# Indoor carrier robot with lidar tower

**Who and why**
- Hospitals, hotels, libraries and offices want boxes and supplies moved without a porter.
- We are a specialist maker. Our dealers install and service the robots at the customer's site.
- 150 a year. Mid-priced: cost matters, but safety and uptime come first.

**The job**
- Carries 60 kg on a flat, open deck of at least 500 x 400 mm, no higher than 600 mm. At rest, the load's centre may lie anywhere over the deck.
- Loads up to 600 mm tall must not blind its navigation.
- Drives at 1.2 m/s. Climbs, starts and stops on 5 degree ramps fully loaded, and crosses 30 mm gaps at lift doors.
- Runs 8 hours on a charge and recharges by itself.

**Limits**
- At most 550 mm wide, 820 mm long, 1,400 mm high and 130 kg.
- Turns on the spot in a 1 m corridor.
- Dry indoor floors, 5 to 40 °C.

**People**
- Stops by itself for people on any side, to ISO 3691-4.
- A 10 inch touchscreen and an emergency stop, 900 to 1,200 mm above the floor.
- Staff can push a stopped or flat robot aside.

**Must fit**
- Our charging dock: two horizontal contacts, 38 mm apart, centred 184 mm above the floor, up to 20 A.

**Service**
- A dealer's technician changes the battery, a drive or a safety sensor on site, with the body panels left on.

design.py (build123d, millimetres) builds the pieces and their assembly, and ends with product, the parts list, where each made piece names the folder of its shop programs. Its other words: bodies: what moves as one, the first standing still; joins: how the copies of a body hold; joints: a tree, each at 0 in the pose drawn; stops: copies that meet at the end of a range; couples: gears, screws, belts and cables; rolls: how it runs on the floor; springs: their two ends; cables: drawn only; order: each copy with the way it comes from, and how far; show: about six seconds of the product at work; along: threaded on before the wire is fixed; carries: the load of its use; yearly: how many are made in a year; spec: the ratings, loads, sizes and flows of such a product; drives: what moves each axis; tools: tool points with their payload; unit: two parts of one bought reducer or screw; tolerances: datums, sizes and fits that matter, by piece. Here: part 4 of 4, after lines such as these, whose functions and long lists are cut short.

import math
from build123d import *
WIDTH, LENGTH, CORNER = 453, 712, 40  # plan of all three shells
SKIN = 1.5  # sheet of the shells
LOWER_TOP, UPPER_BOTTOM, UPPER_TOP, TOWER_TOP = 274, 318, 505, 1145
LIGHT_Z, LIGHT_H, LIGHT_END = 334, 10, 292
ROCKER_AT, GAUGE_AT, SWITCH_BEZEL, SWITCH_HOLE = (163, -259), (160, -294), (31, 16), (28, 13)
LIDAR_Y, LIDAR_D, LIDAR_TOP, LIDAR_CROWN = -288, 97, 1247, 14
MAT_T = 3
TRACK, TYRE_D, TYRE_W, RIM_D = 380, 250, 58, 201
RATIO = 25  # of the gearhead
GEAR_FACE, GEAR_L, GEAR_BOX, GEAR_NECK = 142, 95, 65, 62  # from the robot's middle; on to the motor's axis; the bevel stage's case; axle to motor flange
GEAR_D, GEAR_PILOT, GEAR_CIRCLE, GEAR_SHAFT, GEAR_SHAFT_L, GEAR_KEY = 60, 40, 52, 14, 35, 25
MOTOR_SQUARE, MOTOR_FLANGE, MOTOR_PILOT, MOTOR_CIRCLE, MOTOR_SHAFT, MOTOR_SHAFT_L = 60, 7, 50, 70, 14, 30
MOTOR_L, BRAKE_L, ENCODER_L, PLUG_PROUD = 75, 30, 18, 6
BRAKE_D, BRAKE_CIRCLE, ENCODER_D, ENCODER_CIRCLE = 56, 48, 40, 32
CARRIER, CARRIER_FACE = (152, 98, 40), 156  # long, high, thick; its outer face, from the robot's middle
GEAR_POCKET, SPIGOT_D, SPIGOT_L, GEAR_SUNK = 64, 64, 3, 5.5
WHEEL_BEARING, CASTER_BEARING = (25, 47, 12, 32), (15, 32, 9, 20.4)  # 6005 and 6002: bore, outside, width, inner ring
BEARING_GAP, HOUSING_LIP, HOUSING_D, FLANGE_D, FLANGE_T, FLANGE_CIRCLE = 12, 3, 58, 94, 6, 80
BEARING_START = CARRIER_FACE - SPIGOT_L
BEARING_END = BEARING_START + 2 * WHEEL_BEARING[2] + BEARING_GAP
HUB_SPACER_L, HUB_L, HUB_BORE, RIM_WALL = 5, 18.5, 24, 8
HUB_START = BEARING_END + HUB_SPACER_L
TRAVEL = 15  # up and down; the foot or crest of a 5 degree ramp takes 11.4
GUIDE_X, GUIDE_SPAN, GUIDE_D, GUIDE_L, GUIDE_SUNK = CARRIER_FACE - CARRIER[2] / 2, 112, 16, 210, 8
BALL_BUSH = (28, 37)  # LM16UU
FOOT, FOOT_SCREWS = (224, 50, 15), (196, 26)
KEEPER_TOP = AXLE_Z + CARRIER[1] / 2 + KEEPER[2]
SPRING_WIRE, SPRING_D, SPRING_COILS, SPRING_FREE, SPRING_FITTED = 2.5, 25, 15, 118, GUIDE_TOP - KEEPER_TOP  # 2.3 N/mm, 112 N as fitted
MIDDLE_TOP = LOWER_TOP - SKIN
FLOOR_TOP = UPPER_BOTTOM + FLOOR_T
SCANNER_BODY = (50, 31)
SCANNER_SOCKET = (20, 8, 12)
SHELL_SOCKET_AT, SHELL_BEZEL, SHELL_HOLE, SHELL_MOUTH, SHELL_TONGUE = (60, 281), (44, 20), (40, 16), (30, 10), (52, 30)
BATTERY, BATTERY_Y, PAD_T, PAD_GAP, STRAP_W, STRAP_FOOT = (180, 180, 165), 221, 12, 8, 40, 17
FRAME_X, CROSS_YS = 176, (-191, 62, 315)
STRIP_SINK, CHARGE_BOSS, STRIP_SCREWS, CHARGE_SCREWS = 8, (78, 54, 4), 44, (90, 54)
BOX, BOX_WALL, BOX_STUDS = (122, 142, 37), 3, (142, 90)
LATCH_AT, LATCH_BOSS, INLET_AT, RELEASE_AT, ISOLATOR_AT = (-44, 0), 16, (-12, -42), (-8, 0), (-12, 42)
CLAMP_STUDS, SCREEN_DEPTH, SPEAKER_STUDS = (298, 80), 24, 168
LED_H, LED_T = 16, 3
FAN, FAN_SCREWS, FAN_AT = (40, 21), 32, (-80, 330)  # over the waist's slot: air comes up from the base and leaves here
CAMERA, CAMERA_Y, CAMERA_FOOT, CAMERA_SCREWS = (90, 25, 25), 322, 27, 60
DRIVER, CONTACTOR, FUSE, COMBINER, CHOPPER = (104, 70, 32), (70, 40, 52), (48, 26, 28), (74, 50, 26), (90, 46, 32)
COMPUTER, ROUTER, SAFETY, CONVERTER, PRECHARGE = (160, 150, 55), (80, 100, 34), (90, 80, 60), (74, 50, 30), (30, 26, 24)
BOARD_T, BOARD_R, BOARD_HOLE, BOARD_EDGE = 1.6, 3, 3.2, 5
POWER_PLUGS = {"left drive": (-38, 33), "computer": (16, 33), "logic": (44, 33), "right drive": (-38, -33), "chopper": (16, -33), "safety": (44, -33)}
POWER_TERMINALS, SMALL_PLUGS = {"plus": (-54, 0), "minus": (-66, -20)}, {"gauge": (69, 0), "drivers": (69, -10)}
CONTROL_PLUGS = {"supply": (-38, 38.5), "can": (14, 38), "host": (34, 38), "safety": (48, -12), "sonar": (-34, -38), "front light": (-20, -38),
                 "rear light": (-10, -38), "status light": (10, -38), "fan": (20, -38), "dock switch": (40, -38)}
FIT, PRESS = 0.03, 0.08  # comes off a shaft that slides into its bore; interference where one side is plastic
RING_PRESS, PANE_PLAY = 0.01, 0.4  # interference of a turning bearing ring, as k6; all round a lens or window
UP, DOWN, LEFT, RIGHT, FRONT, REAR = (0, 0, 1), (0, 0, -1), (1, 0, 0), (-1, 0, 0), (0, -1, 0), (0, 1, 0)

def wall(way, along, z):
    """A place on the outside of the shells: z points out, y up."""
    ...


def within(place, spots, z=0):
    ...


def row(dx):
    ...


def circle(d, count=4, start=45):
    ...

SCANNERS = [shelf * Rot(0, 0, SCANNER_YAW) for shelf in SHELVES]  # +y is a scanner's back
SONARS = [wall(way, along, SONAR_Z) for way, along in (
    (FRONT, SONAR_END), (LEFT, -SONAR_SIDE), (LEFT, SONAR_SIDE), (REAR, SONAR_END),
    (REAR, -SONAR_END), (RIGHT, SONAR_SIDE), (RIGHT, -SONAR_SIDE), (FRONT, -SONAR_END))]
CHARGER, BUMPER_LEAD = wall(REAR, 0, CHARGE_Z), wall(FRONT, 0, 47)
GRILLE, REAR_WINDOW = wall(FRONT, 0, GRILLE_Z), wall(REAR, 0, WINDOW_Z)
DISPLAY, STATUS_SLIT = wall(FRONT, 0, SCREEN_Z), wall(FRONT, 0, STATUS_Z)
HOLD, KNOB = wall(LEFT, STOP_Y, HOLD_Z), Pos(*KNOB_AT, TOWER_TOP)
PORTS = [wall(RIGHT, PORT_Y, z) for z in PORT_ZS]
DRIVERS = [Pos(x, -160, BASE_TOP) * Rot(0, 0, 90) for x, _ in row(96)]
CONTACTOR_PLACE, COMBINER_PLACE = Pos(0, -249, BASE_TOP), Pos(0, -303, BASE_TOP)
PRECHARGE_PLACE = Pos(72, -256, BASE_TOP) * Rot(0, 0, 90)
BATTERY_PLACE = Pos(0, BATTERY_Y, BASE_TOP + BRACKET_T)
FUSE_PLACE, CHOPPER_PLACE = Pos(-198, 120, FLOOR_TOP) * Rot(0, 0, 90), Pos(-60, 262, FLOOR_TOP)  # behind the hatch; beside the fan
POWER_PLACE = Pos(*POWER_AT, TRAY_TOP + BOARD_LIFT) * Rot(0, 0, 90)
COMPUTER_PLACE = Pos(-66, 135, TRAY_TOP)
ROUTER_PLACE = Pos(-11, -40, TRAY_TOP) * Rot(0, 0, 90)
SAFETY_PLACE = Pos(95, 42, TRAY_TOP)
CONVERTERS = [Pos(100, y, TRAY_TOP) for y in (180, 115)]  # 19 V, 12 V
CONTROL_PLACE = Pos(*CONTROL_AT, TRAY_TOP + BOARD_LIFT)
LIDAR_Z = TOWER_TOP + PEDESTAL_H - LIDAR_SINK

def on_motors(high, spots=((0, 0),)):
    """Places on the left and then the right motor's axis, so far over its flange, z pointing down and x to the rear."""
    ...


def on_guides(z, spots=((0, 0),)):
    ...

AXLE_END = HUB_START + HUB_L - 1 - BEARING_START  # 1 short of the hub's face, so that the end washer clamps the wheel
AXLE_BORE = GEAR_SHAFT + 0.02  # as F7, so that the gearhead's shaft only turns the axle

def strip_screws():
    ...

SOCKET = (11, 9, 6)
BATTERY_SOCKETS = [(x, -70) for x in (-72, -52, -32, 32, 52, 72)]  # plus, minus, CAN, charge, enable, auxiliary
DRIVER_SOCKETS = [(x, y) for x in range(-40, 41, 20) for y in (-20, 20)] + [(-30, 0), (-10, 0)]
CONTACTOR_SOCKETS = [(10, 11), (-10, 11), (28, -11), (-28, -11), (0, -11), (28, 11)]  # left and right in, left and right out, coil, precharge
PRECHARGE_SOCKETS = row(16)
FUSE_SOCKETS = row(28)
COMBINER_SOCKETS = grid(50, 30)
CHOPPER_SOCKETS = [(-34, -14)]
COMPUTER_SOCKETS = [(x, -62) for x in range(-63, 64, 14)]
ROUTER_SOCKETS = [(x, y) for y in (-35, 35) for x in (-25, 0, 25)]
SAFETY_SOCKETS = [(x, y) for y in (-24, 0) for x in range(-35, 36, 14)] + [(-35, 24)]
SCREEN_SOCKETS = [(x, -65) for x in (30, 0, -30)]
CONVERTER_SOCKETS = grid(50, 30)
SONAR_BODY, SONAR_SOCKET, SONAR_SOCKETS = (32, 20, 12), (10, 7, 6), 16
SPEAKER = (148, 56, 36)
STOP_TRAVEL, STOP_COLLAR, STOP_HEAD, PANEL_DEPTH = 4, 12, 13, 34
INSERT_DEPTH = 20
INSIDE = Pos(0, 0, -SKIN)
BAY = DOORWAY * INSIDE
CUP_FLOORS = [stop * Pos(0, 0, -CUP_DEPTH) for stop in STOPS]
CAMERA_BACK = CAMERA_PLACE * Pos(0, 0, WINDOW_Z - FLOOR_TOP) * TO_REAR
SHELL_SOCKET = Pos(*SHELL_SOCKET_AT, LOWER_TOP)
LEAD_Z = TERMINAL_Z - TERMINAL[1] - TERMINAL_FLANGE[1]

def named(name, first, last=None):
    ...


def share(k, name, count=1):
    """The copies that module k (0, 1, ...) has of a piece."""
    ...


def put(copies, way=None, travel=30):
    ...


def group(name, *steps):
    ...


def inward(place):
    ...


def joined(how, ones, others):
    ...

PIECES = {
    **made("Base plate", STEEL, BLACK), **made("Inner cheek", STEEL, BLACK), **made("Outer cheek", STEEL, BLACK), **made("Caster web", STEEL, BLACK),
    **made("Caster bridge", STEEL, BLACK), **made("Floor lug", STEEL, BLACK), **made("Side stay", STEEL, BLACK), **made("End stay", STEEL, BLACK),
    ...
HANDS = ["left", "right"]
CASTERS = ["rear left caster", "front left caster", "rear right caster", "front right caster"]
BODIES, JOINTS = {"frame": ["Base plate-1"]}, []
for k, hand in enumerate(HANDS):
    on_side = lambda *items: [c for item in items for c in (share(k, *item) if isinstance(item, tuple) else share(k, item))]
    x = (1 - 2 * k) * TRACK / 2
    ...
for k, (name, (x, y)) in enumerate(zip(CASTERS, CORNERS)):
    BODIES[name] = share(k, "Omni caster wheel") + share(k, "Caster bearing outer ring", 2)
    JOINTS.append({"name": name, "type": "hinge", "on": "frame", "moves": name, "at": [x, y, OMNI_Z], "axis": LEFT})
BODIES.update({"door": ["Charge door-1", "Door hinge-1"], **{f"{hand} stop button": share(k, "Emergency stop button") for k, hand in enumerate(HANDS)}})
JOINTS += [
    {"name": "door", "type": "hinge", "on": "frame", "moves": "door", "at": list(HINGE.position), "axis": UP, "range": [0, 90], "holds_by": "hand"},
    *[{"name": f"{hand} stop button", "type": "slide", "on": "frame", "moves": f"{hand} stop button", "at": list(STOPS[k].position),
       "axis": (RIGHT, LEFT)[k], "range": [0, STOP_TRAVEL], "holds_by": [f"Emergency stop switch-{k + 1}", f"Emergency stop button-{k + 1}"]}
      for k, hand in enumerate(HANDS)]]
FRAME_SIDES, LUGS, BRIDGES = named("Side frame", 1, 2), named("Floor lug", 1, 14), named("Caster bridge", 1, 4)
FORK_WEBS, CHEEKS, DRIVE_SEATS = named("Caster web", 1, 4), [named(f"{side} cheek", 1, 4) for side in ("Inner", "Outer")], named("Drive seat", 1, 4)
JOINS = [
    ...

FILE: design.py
    *joined("snap", named("USB port", 1, 2) + ["HDMI port-1"], "Tower shell-1"), *joined("snap", ["Power switch-1", "Battery gauge-1"], "Tower cap-1"),
    # acrylic foam tape and polyurethane adhesive
    *joined("glue", ["Bumper rail-1", "Bumper-1"], "Bumper switch strip-1"), *joined("glue", "Battery pad-1", "Battery strap-1"),
    *joined("glue", named("Light strip", 1, 2) + ["Camera window-1"], "Upper shell-1"), *joined("glue", named("Light lens", 1, 2), named("Light strip", 1, 2)),
    *joined("glue", ["Tower shell-1", "Status lens-1"], "Status light-1"), *joined("glue", "Pedestal bung-1", "Lidar pedestal-1"),
    *joined("rests", "Deck mat-1", "Deck-1"),  # it lifts off the deck's screws
]


def fork_steps(k):
    rings = lambda n: [f"Caster bearing outer ring-{2 * k + n}", f"Caster bearing inner ring-{2 * k + n}"]
    return [group(CASTERS[k], put(share(k, "Omni caster wheel")), put(rings(1), RIGHT), put(share(k, "Caster sleeve"), LEFT, 50), put(rings(2), LEFT),
                  put(share(k, "Caster axle"), RIGHT, 70), put(share(k, "Caster spacer"), LEFT)),
            put("@" + CASTERS[k], DOWN, 190), put(share(k, "Caster shim"), DOWN, 80),
            put(share(k, "Caster screw with thread lock"), LEFT, 20), put(share(k + 4, "Caster screw with thread lock"), RIGHT, 20)]


def drive_steps(k):
    """Builds one side's drive on the bench, and lifts it into the frame."""
    hand, (out, back), own = HANDS[k], (LEFT, RIGHT)[::1 - 2 * k], lambda *names: [c for name in names for c in share(k, name)]
    rings = lambda n: [f"Wheel bearing outer ring-{2 * k + n}", f"Wheel bearing inner ring-{2 * k + n}"]
    return [
        group(f"{hand} gearmotor", put(own("Gearhead", "Gearhead output", "Gearhead input")), put(own("Motor stator", "Motor rotor"), UP, 40),
              put(share(k, "Motor screw with thread lock", 4), UP), put(own("Brake", "Brake disc"), UP, 60), put(share(k, "Brake screw with thread lock", 3), UP, 50),
              put(own("Encoder", "Encoder disc"), UP), put(share(k, "Encoder screw with nylon patch", 2), UP)),
        group(f"{hand} hub", put(own("Bearing housing")), put(rings(2), back, 50), put(own("Outer spacer"), back, 40), put(own("Inner spacer"), back, 40),
              put(rings(1), back), put(own("Drive axle"), back, 70)),
        group(f"{hand} tyred wheel", put(own("Wheel centre")), put(own("Tyre"), out, 70)),  # vulcanised on in its mould
        group(f"{hand} carrier", put(own("Wheel carrier")), put(share(2 * k + 1, "Bush keeper"), DOWN), put(share(2 * k + 1, "Keeper screw with thread lock", 2), DOWN),
              put(share(2 * k, "Ball bush", 2), UP, 110), put(share(k, "Bush spacer", 2), UP, 70), put(share(2 * k + 1, "Ball bush", 2), UP, 50),
              put(share(2 * k, "Bush keeper"), UP), put(share(2 * k, "Keeper screw with thread lock", 2), UP),
              put(f"@{hand} gearmotor", back, 70), put(share(k, "Gearhead screw with thread lock", 4), out), put(f"@{hand} hub", out, 40),
              put(share(k, "Housing screw with thread lock", 4), out)),
        group(f"{hand} head", put(own("Guide head")), put(own("Buffer spacer"), DOWN), put(share(k + 2, "Stop buffer"), DOWN)),
        # a press holds the head down on the springs until its screws are in
        group(f"{hand} drive", put(own("Guide foot")), put(own("Stop buffer"), UP), put(share(k, "Guide post", 2), UP),
              put(share(k, "Guide screw with thread lock", 2), DOWN), put(f"@{hand} carrier", UP, 190), put(share(k, "Drive spring", 2), UP, 80),
              put(f"@{hand} head", UP, 70), put(share(k, "Head screw with thread lock", 2), UP),
              put(own("Hub spacer"), out), put(own("Wheel key"), DOWN, 15), put(f"@{hand} tyred wheel", out, 70), put(own("End washer"), out),
              put(own("Wheel screw with thread lock"), out)),
        put(f"@{hand} drive", DOWN, 290), put(share(k, "Foot screw with nylon patch", 4), DOWN)]


def scanner_steps(k):
    """Up through the floor's corner, a little outside its place so as to pass the caster."""
    return [group(f"scanner {k + 1}", put(share(k, "Lidar scanner")), put(share(k, "Scanner bracket"), DOWN),
                  put(share(k, "Scanner screw with nylon patch", 2), DOWN), put(share(k, "Levelling pad"), UP)),
            {"put": [f"@scanner {k + 1}"], "path": [[0, 0, -45], [4 - 8 * k, 0, 0], [0, 0, -245]]},
            put(share(k, "Levelling screw with nylon patch", 3), DOWN, 20), put(share(k, "Corner cover"), DOWN), put(share(k + 8, "Belly screw with nylon patch"), DOWN)]


ORDER = [
    # the base frame is welded and coated
    put("Base plate-1"), put("Bumper rail-1", DOWN, 40), put(named("Side stay", 1, 2) + named("End stay", 1, 2), UP, 40),
    put(LUGS[:10] + named("Jack pad", 1, 4), UP), put(FORK_WEBS, UP), put(CHEEKS[0] + CHEEKS[1], UP), put(FRAME_SIDES, UP), put(DRIVE_SEATS, UP),
    put("Bulkhead-1", UP), put(named("Scanner lug", 1, 2), UP), put(BRIDGES, UP),
    # on props, from below: casters, drives, drivers and battery, which are wired and tied while the base is open at the top and sides
    *[step for k in range(4) for step in fork_steps(k)], *drive_steps(0), *drive_steps(1),
    group("drivers", put("Driver plate-1"), put(named("Servo driver", 1, 2) + ["Drive contactor-1", "Charge combiner-1", "Precharge relay-1"], UP),
          put(named("Unit screw with thread lock", 1, 10), UP)),
    put("@drivers", DOWN, 100), put(named("Belly screw with nylon patch", 1, 4), DOWN),
    group("strap", put("Battery strap-1"), put("Battery pad-1", DOWN, 180)),
    group("battery", put("Battery plate-1"), put("Battery tray-1", UP), put("Battery-1", UP, 50), put("@strap", UP, 180),
          put(named("Strap screw with thread lock", 1, 2), UP)),
    put("@battery", DOWN, 220), put(named("Belly screw with nylon patch", 5, 8), DOWN),
    put("Bumper switch strip-1", DOWN, 70), put("Bumper-1", DOWN, 70),
    put("Middle plate-1", UP, 60), put(named("Middle plate screw with thread lock", 1, 4), UP), put(named("Grommet", 1, 2), UP),
    # the lower shell is wired on the bench, comes down with its harness, and is plugged in on top
    group("charging block", put("Charging block-1"), put(named("Contact strip", 1, 2), REAR), put(named("Terminal sleeve", 1, 4), FRONT),
          put(named("Terminal spring washer", 1, 4), FRONT), put(named("Terminal screw", 1, 4), FRONT), put("Dock switch-1", FRONT)),

    group("lower shell", put("Lower shell-1"), put("Ledge-1", UP),
          *[step for k, place in enumerate(SONARS) for step in (
              put(share(k, "Sensor stud", 2), [-v for v in inward(place)]), put(share(k, "Ultrasonic sensor"), inward(place)),
              put(share(k, "Sensor nut", 2), inward(place)))],
          put("@charging block", REAR), put(named("Charging block screw", 1, 4), FRONT), put("Shell socket-1", UP)),
    put("@lower shell", UP, 270), put(named("Ledge screw with thread lock", 1, 6), UP), put("Shell plug-1", UP), put(named("Waist column", 1, 4), UP),
    # upper frame with the tower's posts, and what lies under the deck
    group("upper frame", put("Upper floor-1"), put("Waist core-1", DOWN), put(named("Frame leg", 1, 4), UP), put(named("Deck rail", 1, 2), UP),
          put(named("Cross tube", 1, 3), UP), put(LUGS[10:], UP), put(named("Rivet nut", 1, 8), UP), put(["Tube plug-1", "Tube plug-3"], FRONT),
          put(["Tube plug-2", "Tube plug-4"], REAR), put("Floor plug-1", DOWN),
          put(named("Grommet", 3, 5), UP), put(named("Tower post", 1, 2), FRONT),
          put(named("Post screw with thread lock", 1, 4), DOWN), put(named("Slot nut", 1, 6), UP, 650), put(named("Post sleeve", 1, 2), REAR),
          put(named("Post bolt with thread lock", 1, 2), REAR),
          *[put(share(k, name, 2), way) for k, way in enumerate((RIGHT, LEFT)) for name in ("Cable saddle", "Saddle screw with nylon patch")]),
    put("@upper frame", UP, 60), put(named("Waist washer", 1, 4), UP), put(named("Waist bolt with thread lock", 1, 4), UP, 70),
    group("tray", put("Electronics tray-1"), put(named("Clinch nut", 1, 10) + named("Board standoff", 1, 12), DOWN),
          put(["Computer-1", "Router-1", "Safety controller-1", "Computer converter-1", "Logic converter-1", "Power board-1", "Control board-1"], UP),
          put(named("Unit screw with thread lock", 11, 20) + named("Board screw with thread lock", 1, 12), UP)),
    put("@tray", RIGHT, 400), put("Brake chopper-1", REAR, 130), put(named("Unit screw with thread lock", 23, 24), UP, 200),
    put("Main fuse-1", RIGHT, 60), put(named("Unit screw with thread lock", 21, 22), UP), put("Fan-1", UP), put(named("Fan screw with nylon patch", 1, 4), UP),
    group("camera", put("Camera bracket-1"), put("Docking camera-1", REAR), put(named("Camera screw with thread lock", 1, 2), FRONT)),
    put("@camera", REAR, 80), put(named("Floor screw with thread lock", 1, 6), UP),
    # upper shell
    group("door", put("Charge door-1"), put("Door hinge-1", RIGHT)),
    group("charge bay", put("Charge bay-1"), put(["Charge inlet-1", "Brake release switch-1", "Isolator switch-1"], LEFT, 70),
          put(named("Panel nut", 1, 3), RIGHT, 40),
          put("Push latch-1", RIGHT, 45), put("Latch nut-1", LEFT), put("@door", LEFT), put("Hinge pin-1", UP, 160), put(named("Hinge clip", 1, 2), REAR, 10)),
    group("upper shell", put("Upper shell-1"), put("Hatch frame-1", LEFT), put(named("Shell tab", 1, 8), DOWN), put("Tower rib-1", UP),
          put(named("Weld stud", 1, 4), RIGHT), put(named("Weld stud", 5, 6), REAR), put(named("Clinch nut", 11, 14), DOWN),
          put("Light strip-1", REAR, 40), put("Light strip-2", FRONT, 20), put("Light lens-1", FRONT, 80), put("Light lens-2", REAR, 80),
          put("Camera window-1", FRONT),
          put("Speaker-1", REAR), put(named("Stud nut", 5, 6), REAR), put("@charge bay", RIGHT), put(named("Stud nut", 1, 4), RIGHT)),
    put("@upper shell", UP, 830), put(named("Tab screw with thread lock", 1, 8), UP),
    # tower
    *[group(f"{HANDS[k]} stop", put(share(k, "Stop cup")), put(share(k, "Emergency stop switch") + share(k, "Emergency stop button"), (LEFT, RIGHT)[k], 70),
            put(share(k + 3, "Panel nut"), (RIGHT, LEFT)[k], 40)) for k in (0, 1)],
    group("screen", put("Touchscreen-1"), put("Screen clamp-1", REAR), put(named("Screen screw with thread lock", 1, 4), REAR)),
    group("tower", put("Tower shell-1"), put(named("Back nut", 1, 10), FRONT, 10), put("Tower rib-3", DOWN, 310), put("Tower rib-2", DOWN),
          put("Head plate-1", UP),
          put(named("Weld stud", 7, 8), RIGHT), put(named("Weld stud", 9, 12), REAR), put(named("Weld stud", 13, 14), LEFT),
          put("@screen", REAR, 170), put(named("Stud nut", 9, 12), REAR), put("Status light-1", REAR), put("Status lens-1", FRONT),
          put("@left stop", RIGHT, 40), put(named("Stud nut", 7, 8), RIGHT), put("@right stop", LEFT, 40), put(named("Stud nut", 13, 14), LEFT),
          put("Hold button-1", LEFT, 70), put("Panel nut-7", RIGHT, 40), put(named("USB port", 1, 2) + ["HDMI port-1"], RIGHT)),
    put("@tower", UP, 640), put(named("Post screw with thread lock", 5, 8) + named("Rib screw with thread lock", 1, 4), UP),
    group("pedestal", put("Lidar pedestal-1"), put(named("Lidar dowel", 1, 2), UP), put(["Top lidar base-1", "Top lidar window-1", "Top lidar crown-1"], UP),
          put("Lidar screw with thread lock-1", DOWN, 40), put("Pedestal bung-1", UP)),
    group("cap", put("Tower cap-1"), put(named("Cap standoff", 1, 4), DOWN), put(["Power switch-1", "Battery gauge-1", "Antenna knob-1"], UP),
          put("Panel nut-6", DOWN), put("@pedestal", UP),
          put(named("Pedestal screw with thread lock", 1, 4), DOWN)),
    put("@cap", UP, 40), put(named("Cap screw with thread lock", 1, 4), DOWN, 15),
    # the scanners go in and are levelled as in service, with the shells on; then the robot is closed up
    *scanner_steps(0), *scanner_steps(1),
    put("Deck-1", UP), put(named("Deck screw with nylon patch", 1, 8), UP), put("Tower back-1", REAR), put("Deck mat-1", UP),
    put(named("Back screw with thread lock", 1, 10), REAR),
    put("Service hatch-1", RIGHT), put(named("Hatch screw with thread lock", 1, 8), RIGHT),
]

# ================================================================ cables
X, Y, Z = range(3)
BOW = Vector(0, -8, 45)  # from its tie to the belly of a drive's lead, which is still slack with the carrier on its upper buffer


def sockets(place, unit, spots):
    return [p.position for p in within(place, spots, unit[2] + SOCKET[2])]


def spot(place, x=0, y=0, z=0):
    return (place * Pos(x, y, z)).position


def cable(d, colour, stops):
    return {"d": d, "finish": f"{colour} rubber", "through": [[body, [round(v, 2) for v in at], [round(v) for v in way]] for body, at, way in stops]}


def lead(d, colour, start, end, *runs, first=(), flat=None):
    """A cable in straight runs along the axes, each to a given value or to the end's own, with round bends between them; flat: the radius of level bends."""
    corners = [Vector(start)]
    for run in runs:
        axis, value = run if isinstance(run, tuple) else (run, tuple(end)[run])
        corners.append(Vector([value if k == axis else v for k, v in enumerate(corners[-1])]))
    ways = [(b - a).normalized() for a, b in zip(corners, corners[1:])]
    radii = [flat if flat and u.Z == v.Z else 3.5 * d for u, v in zip(ways, ways[1:])]
    bends = [stop for corner, u, v, r in zip(corners[1:], ways, ways[1:], radii) for stop in ((corner - u * r, u), (corner + v * r, v))]
    return cable(d, colour, [*first, *(("frame", at, way) for at, way in [(corners[0], ways[0]), *bends, (corners[-1], ways[-1])])])


def slack_loop(d, colour, k, plug, tie, end, *runs):
    """From a plug on drive k in a bow, which takes up the carrier's travel, down to a tie on the frame, and on from there."""
    return lead(d, colour, tie, end, *runs, first=[(f"{HANDS[k]} carrier", plug, FRONT), ("frame", Vector(tie) + BOW, DOWN)])


def drive_plugs(d, under, high, across=0):
    """On the left and the right drive's motor, brake or encoder, which stands on what is under it."""
    return [p.position for p in on_motors(under + high / 2, [(-d / 2 - PLUG_PROUD, across)])]


def scanner_loop(k, x, low):
    """A scanner's leads hang in a loop beside the caster, so that it is let down under the floor before it is unplugged."""
    return (X, (1 - 2 * k) * x), (Z, low), Y, (Z, 200), X, Z


def sonar_link(k):
    """From one sensor up the lower shell's inside, along under the ledge in stick-on clips, and down to the next."""
    after = (k + 1) % len(SONARS)
    along = dict.fromkeys(Y if inward(SONARS[n])[X] else X for n in (k, after))
    return lead(3, "grey", sonar[k][0], sonar[after][1], (Z, MIDDLE_TOP - 5.5), *along, Z, flat=CORNER - SKIN - SONAR_LEAD)


battery, fuse = sockets(BATTERY_PLACE, BATTERY, BATTERY_SOCKETS), sockets(FUSE_PLACE, FUSE, FUSE_SOCKETS)
contactor, combiner = sockets(CONTACTOR_PLACE, CONTACTOR, CONTACTOR_SOCKETS), sockets(COMBINER_PLACE, COMBINER, COMBINER_SOCKETS)
chopper = sockets(CHOPPER_PLACE, CHOPPER, CHOPPER_SOCKETS)[0]
# a driver's sockets: brake release, supply, two CAN, two stop, brake release, encoder, motor, brake, two logic supply
driver = [sockets(place, DRIVER, [(x, y * s) for x, y in DRIVER_SOCKETS]) for place, s in zip(DRIVERS, (1, -1))]
computer, router = sockets(COMPUTER_PLACE, COMPUTER, COMPUTER_SOCKETS), sockets(ROUTER_PLACE, ROUTER, ROUTER_SOCKETS)
safety, precharge = sockets(SAFETY_PLACE, SAFETY, SAFETY_SOCKETS), sockets(PRECHARGE_PLACE, PRECHARGE, PRECHARGE_SOCKETS)
motor, brake = drive_plugs(MOTOR_SQUARE, 0, MOTOR_L), drive_plugs(BRAKE_D, MOTOR_L, BRAKE_L)
encoder = list(zip(*(drive_plugs(ENCODER_D, MOTOR_L + BRAKE_L, ENCODER_L, y) for y, _ in row(11))))  # each drive's left and right output
rail_19, rail_12 = (sockets(place, CONVERTER, CONVERTER_SOCKETS) for place in CONVERTERS)
power = {name: spot(POWER_PLACE, *at, BOARD_T) for name, at in {**POWER_PLUGS, **POWER_TERMINALS, **SMALL_PLUGS}.items()}
control = {name: spot(CONTROL_PLACE, *at, BOARD_T) for name, at in CONTROL_PLUGS.items()}
isolator = [spot(BAY * Pos(ISOLATOR_AT), x, 0, BOX_WALL - BOX[2] - 20) for x, _ in row(10)]
inlet, pilot = (spot(BAY * Pos(INLET_AT), 0, y, BOX_WALL - BOX[2] - 20) for y in (3, -5.5))
release = [spot(BAY * Pos(RELEASE_AT), x, y, BOX_WALL - BOX[2] - PANEL_DEPTH) for x, y in circle(12, 3, 90) + [(0, -8)]]  # feed, brakes, break contacts, hold button
strips = [spot(CHARGER, x, y, LEAD_Z - 4.5) for x, y in strip_screws()[2:]]
dock_switch = spot(CHARGER, z=-CHARGE_BOSS[2] - 6)
SONAR_LEAD = 0.5 + SONAR_SOCKET[1] / 2  # from the shell
sonar = [[spot(place * INSIDE, x, SONAR_BODY[1] / 2 + SONAR_SOCKET[2], -SONAR_LEAD) for x, _ in row(SONAR_SOCKETS)] for place in SONARS]
SHELL_LEADS = {"plus": (14, 15), "minus": (-3, 15), "sonar": (6, 6), "dock": (-14, 6)}  # along the plug, and over the ledge
shell_socket = {name: spot(SHELL_SOCKET, x, SHELL_HOLE[1] / 2 - 0.1, -12) for name, (x, _) in SHELL_LEADS.items()}
shell_plug = {name: spot(SHELL_SOCKET, x, -SHELL_BEZEL[1] / 2, z) for name, (x, z) in SHELL_LEADS.items()}
scanner, field = ([spot(place, x, (SCANNER_BODY[0] + SCANNER_SOCKET[1]) / 2 - 1, 2) for place in SCANNERS] for x, _ in row(10))  # Ethernet; fields
screen = [spot(DISPLAY * INSIDE, *at, -SCREEN_DEPTH - SOCKET[2]) for at in SCREEN_SOCKETS]  # supply, HDMI, touch
ports = [spot(place, z=-INSERT_DEPTH) for place in PORTS]
lights = [spot(wall(way, 100, LIGHT_Z), z=-SKIN - LED_T) for way in (FRONT, REAR)]
power_switch, gauge = (Vector(*at, TOWER_TOP - INSERT_DEPTH) for at in (ROCKER_AT, GAUGE_AT))
stop, antenna, bumper = spot(CUP_FLOORS[0], z=-PANEL_DEPTH), spot(KNOB, z=-14), spot(BUMPER_LEAD)
stop_link, hold = [spot(floor, y=-7, z=-PANEL_DEPTH) for floor in CUP_FLOORS], spot(HOLD, z=-PANEL_DEPTH)
speaker, status_light = spot(GRILLE * INSIDE, z=-SPEAKER[2]), spot(STATUS_SLIT * INSIDE, z=-6)
camera, fan = spot(CAMERA_BACK, CAMERA[0] / 2, 0, CAMERA[2] / 2), Vector(FAN_AT[0], FAN_AT[1] - FAN[0] / 2, FLOOR_TOP + FAN[1] / 2)
top_lidar = Vector(0, LIDAR_Y + LIDAR_D / 2, LIDAR_Z + 7)

# Rails; the pack runs from 21 to 29.4 V, so every 24 V unit is of the kind that takes 18 to 32
#   25.2 V, 80 A   battery > main fuse > isolator > power board, in 16 mm2; 26 A at the motors' rated torque, 66 A for seconds at their peak
#   drives, 30 A   twice: power board, 30 A fuse > one pole of the drive contactor > servo driver, in 4 mm2; each motor takes 10 A rated, 30 A at its peak
#   chopper, 20 A  power board > brake chopper; above 30.5 V it burns up to 460 W, so a stop (129 J laden) is taken even when the pack refuses charge
#   safety, 2 A    power board > safety controller > precharge relay, coil of the drive contactor, the drivers' stop inputs and the encoders' second outputs
#   drivers, 1.8 A power board, resettable fuse > logic and brake output of both drivers, so that they count on with the contactor open
#   gauge, 0.1 A   power board, resettable fuse > battery gauge
#   19 V, 6 A      power board, 7.5 A fuse > computer converter > computer, whose USB feeds camera, speaker and ports with 5 V and reads the touch panel
#   12 V, 8 A      power board, 5 A fuse > logic converter > touchscreen, control board, router; the router's ports feed the three lidars
#   3.3 V, 0.5 A   module on the control board
#   charge, 20 A   strips or inlet > charge combiner > the battery's charge port. Strips and inlet are never live from inside, no charger reaches the
#                  power board, and a flat pack charges with the robot off
#   release, 2 A   the battery's fused auxiliary output, which stays on with the robot off or flat > brake release switch > hold button > a diode to each brake, in its driver
# Who drives and reads what
#   motor with Hall sensors (orange), brake (black), encoder (green): the servo driver of their side, on CAN (purple) from the control board
#   the battery's charge, current and temperature: the same CAN, which passes through the drivers whether they are on or not
#   safety controller (yellow, two channels, each input cross-checked): both stop buttons in series, bumper strip, the inlet's pilot contact, the brake release switch,
#     both scanners' field outputs, and the second output of both encoders
#   a person in a field: the quick-stop inputs ramp the drives down at 1 m/s2, which the encoders must confirm; at rest the safe-stop inputs cut the
#     torque and set the brakes. The contactor stays shut, and 2 s after the field is clear the robot goes on by itself. A wider warning field, on
#     Ethernet, slows it before that
#   stop button, bumper, pilot contact, brake release, overspeed or a missed ramp: safe stop at once, and the contactor opens. Only these latch; the
#     control board passes on a reset from the touchscreen through a floating contact, in series with the contactor's mirror contact, and the
#     precharge relay fills the drivers for 1 s before the contactor shuts
#   fields: only the safety controller picks them, from the two wheels' measured speed and direction, on antivalent wires that each scanner checks;
#     a fault gives the longest. Beyond the bumper they reach 1.4 m up to 1.3 m/s, 0.7 m up to 0.7, 0.4 m up to 0.3, and the dock's face up to 0.1.
#     In a turn on the spot, with the wheels at 0.1 m/s, the field ends 0.06 m outside the swept circle.
#     With 0.15 s of delay the ramp takes 1.04, 0.35 and 0.09 m; a laden skid from 1.3 m/s down 5 degrees takes 1.0 m at a friction of 0.5
#   fan and three lights: low-side outputs of the control board; dock switch (which only ends the approach) and the safety controller's two states
#     (waiting, latched): its inputs; eight ultrasonic sensors: its RS485
#   power switch: the battery's enable input, limited to 5 mA inside the pack; lidars (blue) and antenna: router
# Mean draw: computer 40 W, sensors and router 26, screen and lights 15, safety 8, losses 10; brakes 14 and travel 58 for 60% of the time: 142 W,
#   which 90% of the pack gives for 11 hours, and for 8.9 when it has aged to 80%
# The battery's and the strips' leads are single cores; every other cable carries its own return.
# The harness is tied to the frame every 150 mm, and each lead to a belly plate or a drive has a tied loop to spare; only the tower's ties are drawn
CABLES = [
    # battery, main fuse and isolator
    lead(8, "red", battery[0], fuse[0], (Z, 330), X, (Y, 210), (Z, 387), Y, Z),
    lead(8, "red", fuse[1], isolator[1], Z, (X, -126), (Y, -303), (X, 141), Y, X),
    lead(8, "red", isolator[0], power["plus"], (X, 126), Y, X, Z),
    lead(8, "black", battery[1], power["minus"], (Z, 330), (Y, 87), (X, -174), (Z, 417), Y, X, Z),
    lead(3, "grey", battery[4], power_switch, (Z, 306), (X, 86), (Y, -231), (X, 60), (Z, 330), (X, 90), (Z, 1056), Y, X, Z),
    lead(3, "grey", power["gauge"], gauge, (Z, 435), (X, -87), (Y, -234), (Z, 954), Y, X, Z),
    # charging
    lead(7, "black", inlet, combiner[1], (X, 126), (Y, -186), X, (Z, 246), Y, Z),
    lead(5, "red", strips[0], shell_socket["plus"], (Y, 326), X, Z, Y),
    lead(5, "black", strips[1], shell_socket["minus"], (Y, 320), X, Z, Y),
    lead(5, "red", shell_plug["plus"], combiner[3], (Y, 252), (X, 117), (Y, -252), X, (Z, 243), Y, Z),
    lead(5, "black", shell_plug["minus"], combiner[2], (Y, 246), (X, 111), (Y, -246), X, (Z, 201), Y, Z),
    lead(7, "black", combiner[0], battery[3], (Z, 234), (X, 87), (Y, 102), X, Y, Z),
    # drives
    *[slack_loop(d, colour, k, plug, driver[k][socket] + Vector(0, 0, 30), driver[k][socket], Z) for k in (0, 1) for d, colour, plug, socket in (
        (7, "orange", motor[k], 8), (4, "black", brake[k], 9), (4, "green", encoder[k][1 - k], 7))],
    slack_loop(4, "green", 0, encoder[0][0], (51, -99, 180), safety[11], (Z, 150), (Y, -165), (Z, 441), X, Y, Z),
    slack_loop(4, "green", 1, encoder[1][1], (-51, -99, 180), safety[12], (Z, 150), (Y, -156), (Z, 447), X, Y, Z),
    lead(3, "black", power["drivers"], driver[1][10], (Z, 390), (X, -72), (Y, -168), X, (Z, 135), Y, Z),
    lead(3, "black", driver[1][11], driver[0][11], (Z, 102), X, Z),
    lead(3, "orange", contactor[5], precharge[1], (Z, 108), (X, 50), Y, X, Z),
    lead(8, "orange", power["left drive"], contactor[0], (Z, 411), X, Y, Z),
    lead(8, "orange", power["right drive"], contactor[1], (Z, 411), Y, X, Z),
    lead(8, "orange", contactor[2], driver[0][1], (Z, 123), Y, Z),
    lead(8, "orange", contactor[3], driver[1][1], (Z, 123), Y, Z),
    lead(6, "orange", power["chopper"], chopper, (Z, 405), (X, -138), Y, X, Z),
    lead(4, "purple", control["can"], driver[0][2], (Z, 381), (Y, -126), (Z, 327), X, Y, Z),
    lead(4, "purple", driver[0][3], driver[1][3], (Z, 90), X, Z),
    lead(4, "purple", driver[1][2], battery[2], (Z, 258), (X, 6), Y, X, Z),
    # brake release
    lead(4, "brown", battery[5], release[0], (Z, 300), (X, 102), (Y, -175), (X, 42), Z, (X, 123), Y, X),
    lead(4, "brown", release[1], driver[0][6], (X, 123), (Y, -171), (X, 39), (Z, 264), Y, X, Z),
    lead(4, "brown", driver[0][0], driver[1][0], (Z, 117), X, Z),
    lead(3, "brown", release[3], hold, (X, 140), (Y, -280), (X, 112), Z, Y, X),
    # stop circuit
    lead(4, "yellow", power["safety"], safety[0], (Z, 432), (Y, 48), X, Y, Z),
    lead(4, "yellow", safety[1], stop, (Z, 477), (Y, -222), Z, Y, X),
    lead(4, "yellow", stop_link[0], stop_link[1], (X, 130), (Z, 1005), (X, -130), Z, X),
    lead(3, "yellow", safety[2], bumper, (Z, 432), (Y, -219), (X, 53), Z, (Y, -333), X, Y),
    lead(4, "yellow", safety[3], contactor[4], (Z, 426), (Y, -153), (X, 57), (Z, 261), Y, X, Z),
    lead(3, "yellow", safety[4], driver[0][4], (Z, 426), Y, (X, 45), (Z, 312), X, Z),
    lead(3, "yellow", driver[0][5], driver[1][5], (Z, 87), X, Z),
    lead(3, "yellow", safety[5], control["safety"], (Z, 420), (X, 171), Y, X, Z),
    lead(4, "yellow", safety[6], field[0], (Z, 426), (X, 18), (Y, -225), (Z, 225), *scanner_loop(0, 212, 122)),
    lead(4, "yellow", safety[7], field[1], (Z, 429), (Y, 159), (X, 165), (Z, 330), (X, -15), (Z, 225), (Y, 225), *scanner_loop(1, 212, 122)),
    lead(3, "yellow", safety[8], pilot, (Z, 432), (X, 123), Y, Z, X),
    lead(3, "yellow", safety[9], release[2], (Z, 423), (Y, 15), (Z, 447), (X, 138), Z, Y, X),
    lead(3, "yellow", safety[10], precharge[0], (Z, 420), (Y, 66), (Z, 453), (X, 48), (Y, -219), (Z, 135), Y, X, Z),
    # 19 V and 12 V
    lead(5, "black", power["computer"], rail_19[0], (Z, 420), Y, X, Z),
    lead(5, "black", rail_19[1], computer[9], (Z, 423), Y, X, Z),
    lead(5, "black", power["logic"], rail_12[0], (Z, 414), Y, X, Z),
    lead(4, "black", rail_12[1], control["supply"], (Z, 414), Y, (Z, 381), X, Z),
    lead(4, "black", rail_12[2], router[2], (Z, 399), X, Y, Z),
    lead(4, "black", rail_12[3], screen[0], (Z, 396), (X, 33), (Y, -228), (X, 75), Z, X, Y),
    # computer
    lead(4, "blue", computer[5], router[5], (Z, 426), (X, -15), Y, X, Z),
    lead(4, "grey", computer[7], control["host"], (Z, 420), Y, X, Z),
    lead(4, "black", computer[8], camera, (Z, 429), (X, 60), (Y, 105), Z, Y, X),
    lead(4, "black", computer[6], speaker, (Z, 426), (Y, -87), (Z, 456), X, Z, Y),
    lead(6, "black", computer[3], screen[1], (Z, 471), (Y, -225), Z, X, Y),
    lead(4, "black", computer[4], screen[2], (Z, 438), (X, -39), (Y, -231), (X, -75), Z, X, Y),
    lead(4, "black", computer[2], ports[0], (Z, 420), (Y, -192), (Z, 465), (X, -63), (Y, -222), (X, -93), (Z, 954), (Y, -279), Z, Y, X),
    lead(4, "black", computer[1], ports[1], (Z, 423), (Y, 42), (Z, 477), (X, -81), (Y, -237), (Z, 930), (Y, -279), Z, Y, X),
    lead(5, "black", computer[0], ports[2], (Z, 423), (X, -90), (Y, -240), (Z, 891), (Y, -288), Z, Y, X),
    # router
    lead(4, "blue", router[0], scanner[0], (Z, 399), (Y, -177), (Z, 216), (Y, -213), *scanner_loop(0, 200, 130)),
    lead(4, "blue", router[1], scanner[1], (Z, 399), (X, -6), (Y, -153), (Z, 246), (Y, 213), (Z, 216), *scanner_loop(1, 200, 130)),
    lead(4, "blue", router[4], top_lidar, (Z, 426), (X, -75), (Z, 477), (Y, -222), (Z, 942), X, Z, Y),
    lead(3, "black", router[3], antenna, (Z, 402), (Y, -237), (X, -75), (Z, 1026), Y, X, Z),
    # control board
    lead(3, "white", control["front light"], lights[0], (Z, 375), (Y, -246), (X, 123), Z, X, Y),
    lead(3, "white", control["rear light"], lights[1], (Z, 384), (X, 18), (Y, 222), Z, X, Y),
    lead(3, "white", control["status light"], status_light, (Z, 375), (Y, -126), (X, 84), (Y, -237), Z, X, Y),
    lead(3, "black", control["fan"], fan, (Z, 390), (X, 18), (Y, 294), Z, X, Y),
    lead(3, "grey", control["dock switch"], shell_plug["dock"], (Z, 372), (Y, -165), (X, 60), Z, (X, 81), (Y, 231), X, Y),
    lead(3, "grey", control["sonar"], shell_plug["sonar"], (Z, 366), (Y, -186), Z, (X, 90), (Y, 237), X, Y),
    # the lower shell's harness
    lead(3, "grey", shell_socket["dock"], dock_switch, (Y, 332), Z, X, Y),
    lead(3, "grey", shell_socket["sonar"], sonar[3][0], Y, Z),
    *[sonar_link(k) for k in range(len(SONARS)) if k != 3],
]

product = {
    "name": "Autonomous mobile robot with lidar tower, 60 kg indoor carrier, differential drive on omni casters",
    "yearly": 150,
    "pieces": PIECES,
    "bodies": BODIES,
    "joins": JOINS,
    "joints": JOINTS,
    # At both ends of a carrier's travel the rubber buffer gives about 2 more
    "stops": [{"joint": f"{hand} carrier", "at": at, "between": [f"Bush keeper-{2 * k + keeper}", f"Stop buffer-{k + buffer}"]}
              for k, hand in enumerate(HANDS) for at, keeper, buffer in ((TRAVEL, 1, 3), (-TRAVEL, 2, 1))]
             + [{"joint": "door", "at": 0, "between": ["Charge door-1", "Push latch-1"]},
                {"joint": "door", "at": 90, "between": ["Charge door-1", "Charge bay-1"]}],
    "springs": [{"copy": f"Drive spring-{k + 1}", "from": [f"{HANDS[k // 2]} carrier", list(seat.position)], "to": ["frame", list(spot(seat, z=SPRING_FITTED))]}
                for k, seat in enumerate(on_guides(KEEPER_TOP, row(GUIDE_SPAN)))],
    "couples": [{"follows": f"{hand} rotor", "drive": f"{hand} wheel", "ratio": RATIO, "between": share(k, "Gearhead input") + share(k, "Gearhead output"),
                 "unit": True}
                for k, hand in enumerate(HANDS)],
    "drives": [{"joint": f"{hand} wheel", "by": share(k, "Motor stator") + share(k, "Motor rotor"), "rated": 14.4, "peak": 40, "speed": 550, "brake": True}
               for k, hand in enumerate(HANDS)],
    "rolls": {"along": FRONT, "wheels": [[f"{hand} wheel", f"Tyre-{k + 1}"] for k, hand in enumerate(HANDS)]
              + [[name, f"Omni caster wheel-{k + 1}"] for k, name in enumerate(CASTERS)]},
    "tools": [{"on": "Deck mat-1", "at": [0, CROSS_YS[1], UPPER_TOP + MAT_T], "payload_kg": 60}],
    "carries": [{"on": ["Deck mat-1"], "newtons": 590}],
    "cables": CABLES,  # rails, drivers and inputs are listed above CABLES
    "order": ORDER,
    "show": [{"move": {"roll": 600}, "seconds": 2.2}, {"move": {"roll": 0}, "seconds": 2},
             {"move": {"left stop button": STOP_TRAVEL, "right stop button": STOP_TRAVEL, "door": 90}, "seconds": 1},
             {"move": {"left stop button": 0, "right stop button": 0, "door": 0}, "seconds": 0.8}],
    "tolerances": {
        "Drive axle": {"general": "ISO 2768-mK", "datums": [[0, 14, 0], [0, (WHEEL_BEARING[0] + RING_PRESS) / 2, 30]],
                       "features": [{"at": [0, (WHEEL_BEARING[0] + RING_PRESS) / 2, 30], "size": "js6", "ra": 0.8},
                                    {"at": [0, AXLE_BORE / 2, 5], "size": "H7", "position": 0.02},
                                    {"at": [0, (HUB_BORE - FIT) / 2, AXLE_END - 8], "size": "js7"}, {"at": [0, 8, AXLE_END], "place": 0.1}]},
        "Bearing housing": {"general": "ISO 2768-mK", "datums": [[FLANGE_CIRCLE / 2, 0, SPIGOT_L], [(SPIGOT_D - FIT) / 2, 0, SPIGOT_L / 2]],
                            "features": [{"at": [WHEEL_BEARING[1] / 2, 0, 18], "size": "H7", "position": 0.02},
                                         {"at": [(SPIGOT_D - FIT) / 2, 0, SPIGOT_L / 2], "size": "js7"},
                                         {"at": [WHEEL_BEARING[1] / 2 - 1.5, 0, BEARING_END - BEARING_START + 0.2], "place": 0.05}]},
        "Wheel centre": {"general": "ISO 2768-mK", "datums": [[0, 14, HUB_START - TRACK / 2]],
                         "features": [{"at": [0, HUB_BORE / 2, HUB_START - TRACK / 2 + 8], "size": "H7"},
                                      {"at": [0, 14, HUB_START - TRACK / 2 + HUB_L], "place": 0.1}]},
        # the two bearings' spacers differ by 0.04 at most, well inside the bearings' end play
        **{name: {"general": "ISO 2768-mK", "datums": [[r, 0, 0]], "features": [{"at": [r, 0, long], "place": band}]}
           for name, r, long, band in (("Inner spacer", 14, BEARING_GAP, 0.02), ("Outer spacer", 22, BEARING_GAP, 0.02), ("Hub spacer", 14, HUB_SPACER_L, 0.05))},
        "Wheel carrier": {"general": "ISO 2768-mK", "datums": [[FLANGE_CIRCLE / 2, 0, CARRIER_FACE - GEAR_FACE], [SPIGOT_D / 2, 0, CARRIER_FACE - GEAR_FACE - 2]],
                          "features": [{"at": [SPIGOT_D / 2, 0, CARRIER_FACE - GEAR_FACE - 2], "size": "H7"},
                                       {"at": [GEAR_PILOT / 2, 0, 5], "size": "H7", "position": 0.02},
                                       *[{"at": [x + BALL_BUSH[0] / 2, 0, GUIDE_X - GEAR_FACE], "size": "H7", "position": 0.02} for x, _ in row(GUIDE_SPAN)]]},
        "Guide foot": {"general": "ISO 2768-mK", "datums": [[GUIDE_SPAN / 4, 0, FOOT[2]]],
                       "features": [{"at": [x + GUIDE_D / 2, 0, FOOT[2] - GUIDE_SUNK / 2], "size": "H7", "position": 0.02} for x, _ in row(GUIDE_SPAN)]}},
    "spec": {"size": [477, 736, 1247], "grams": 113000, "volts": 25.2, "watts": 140, "run_hours": 8, "celsius": [5, 40]},
}
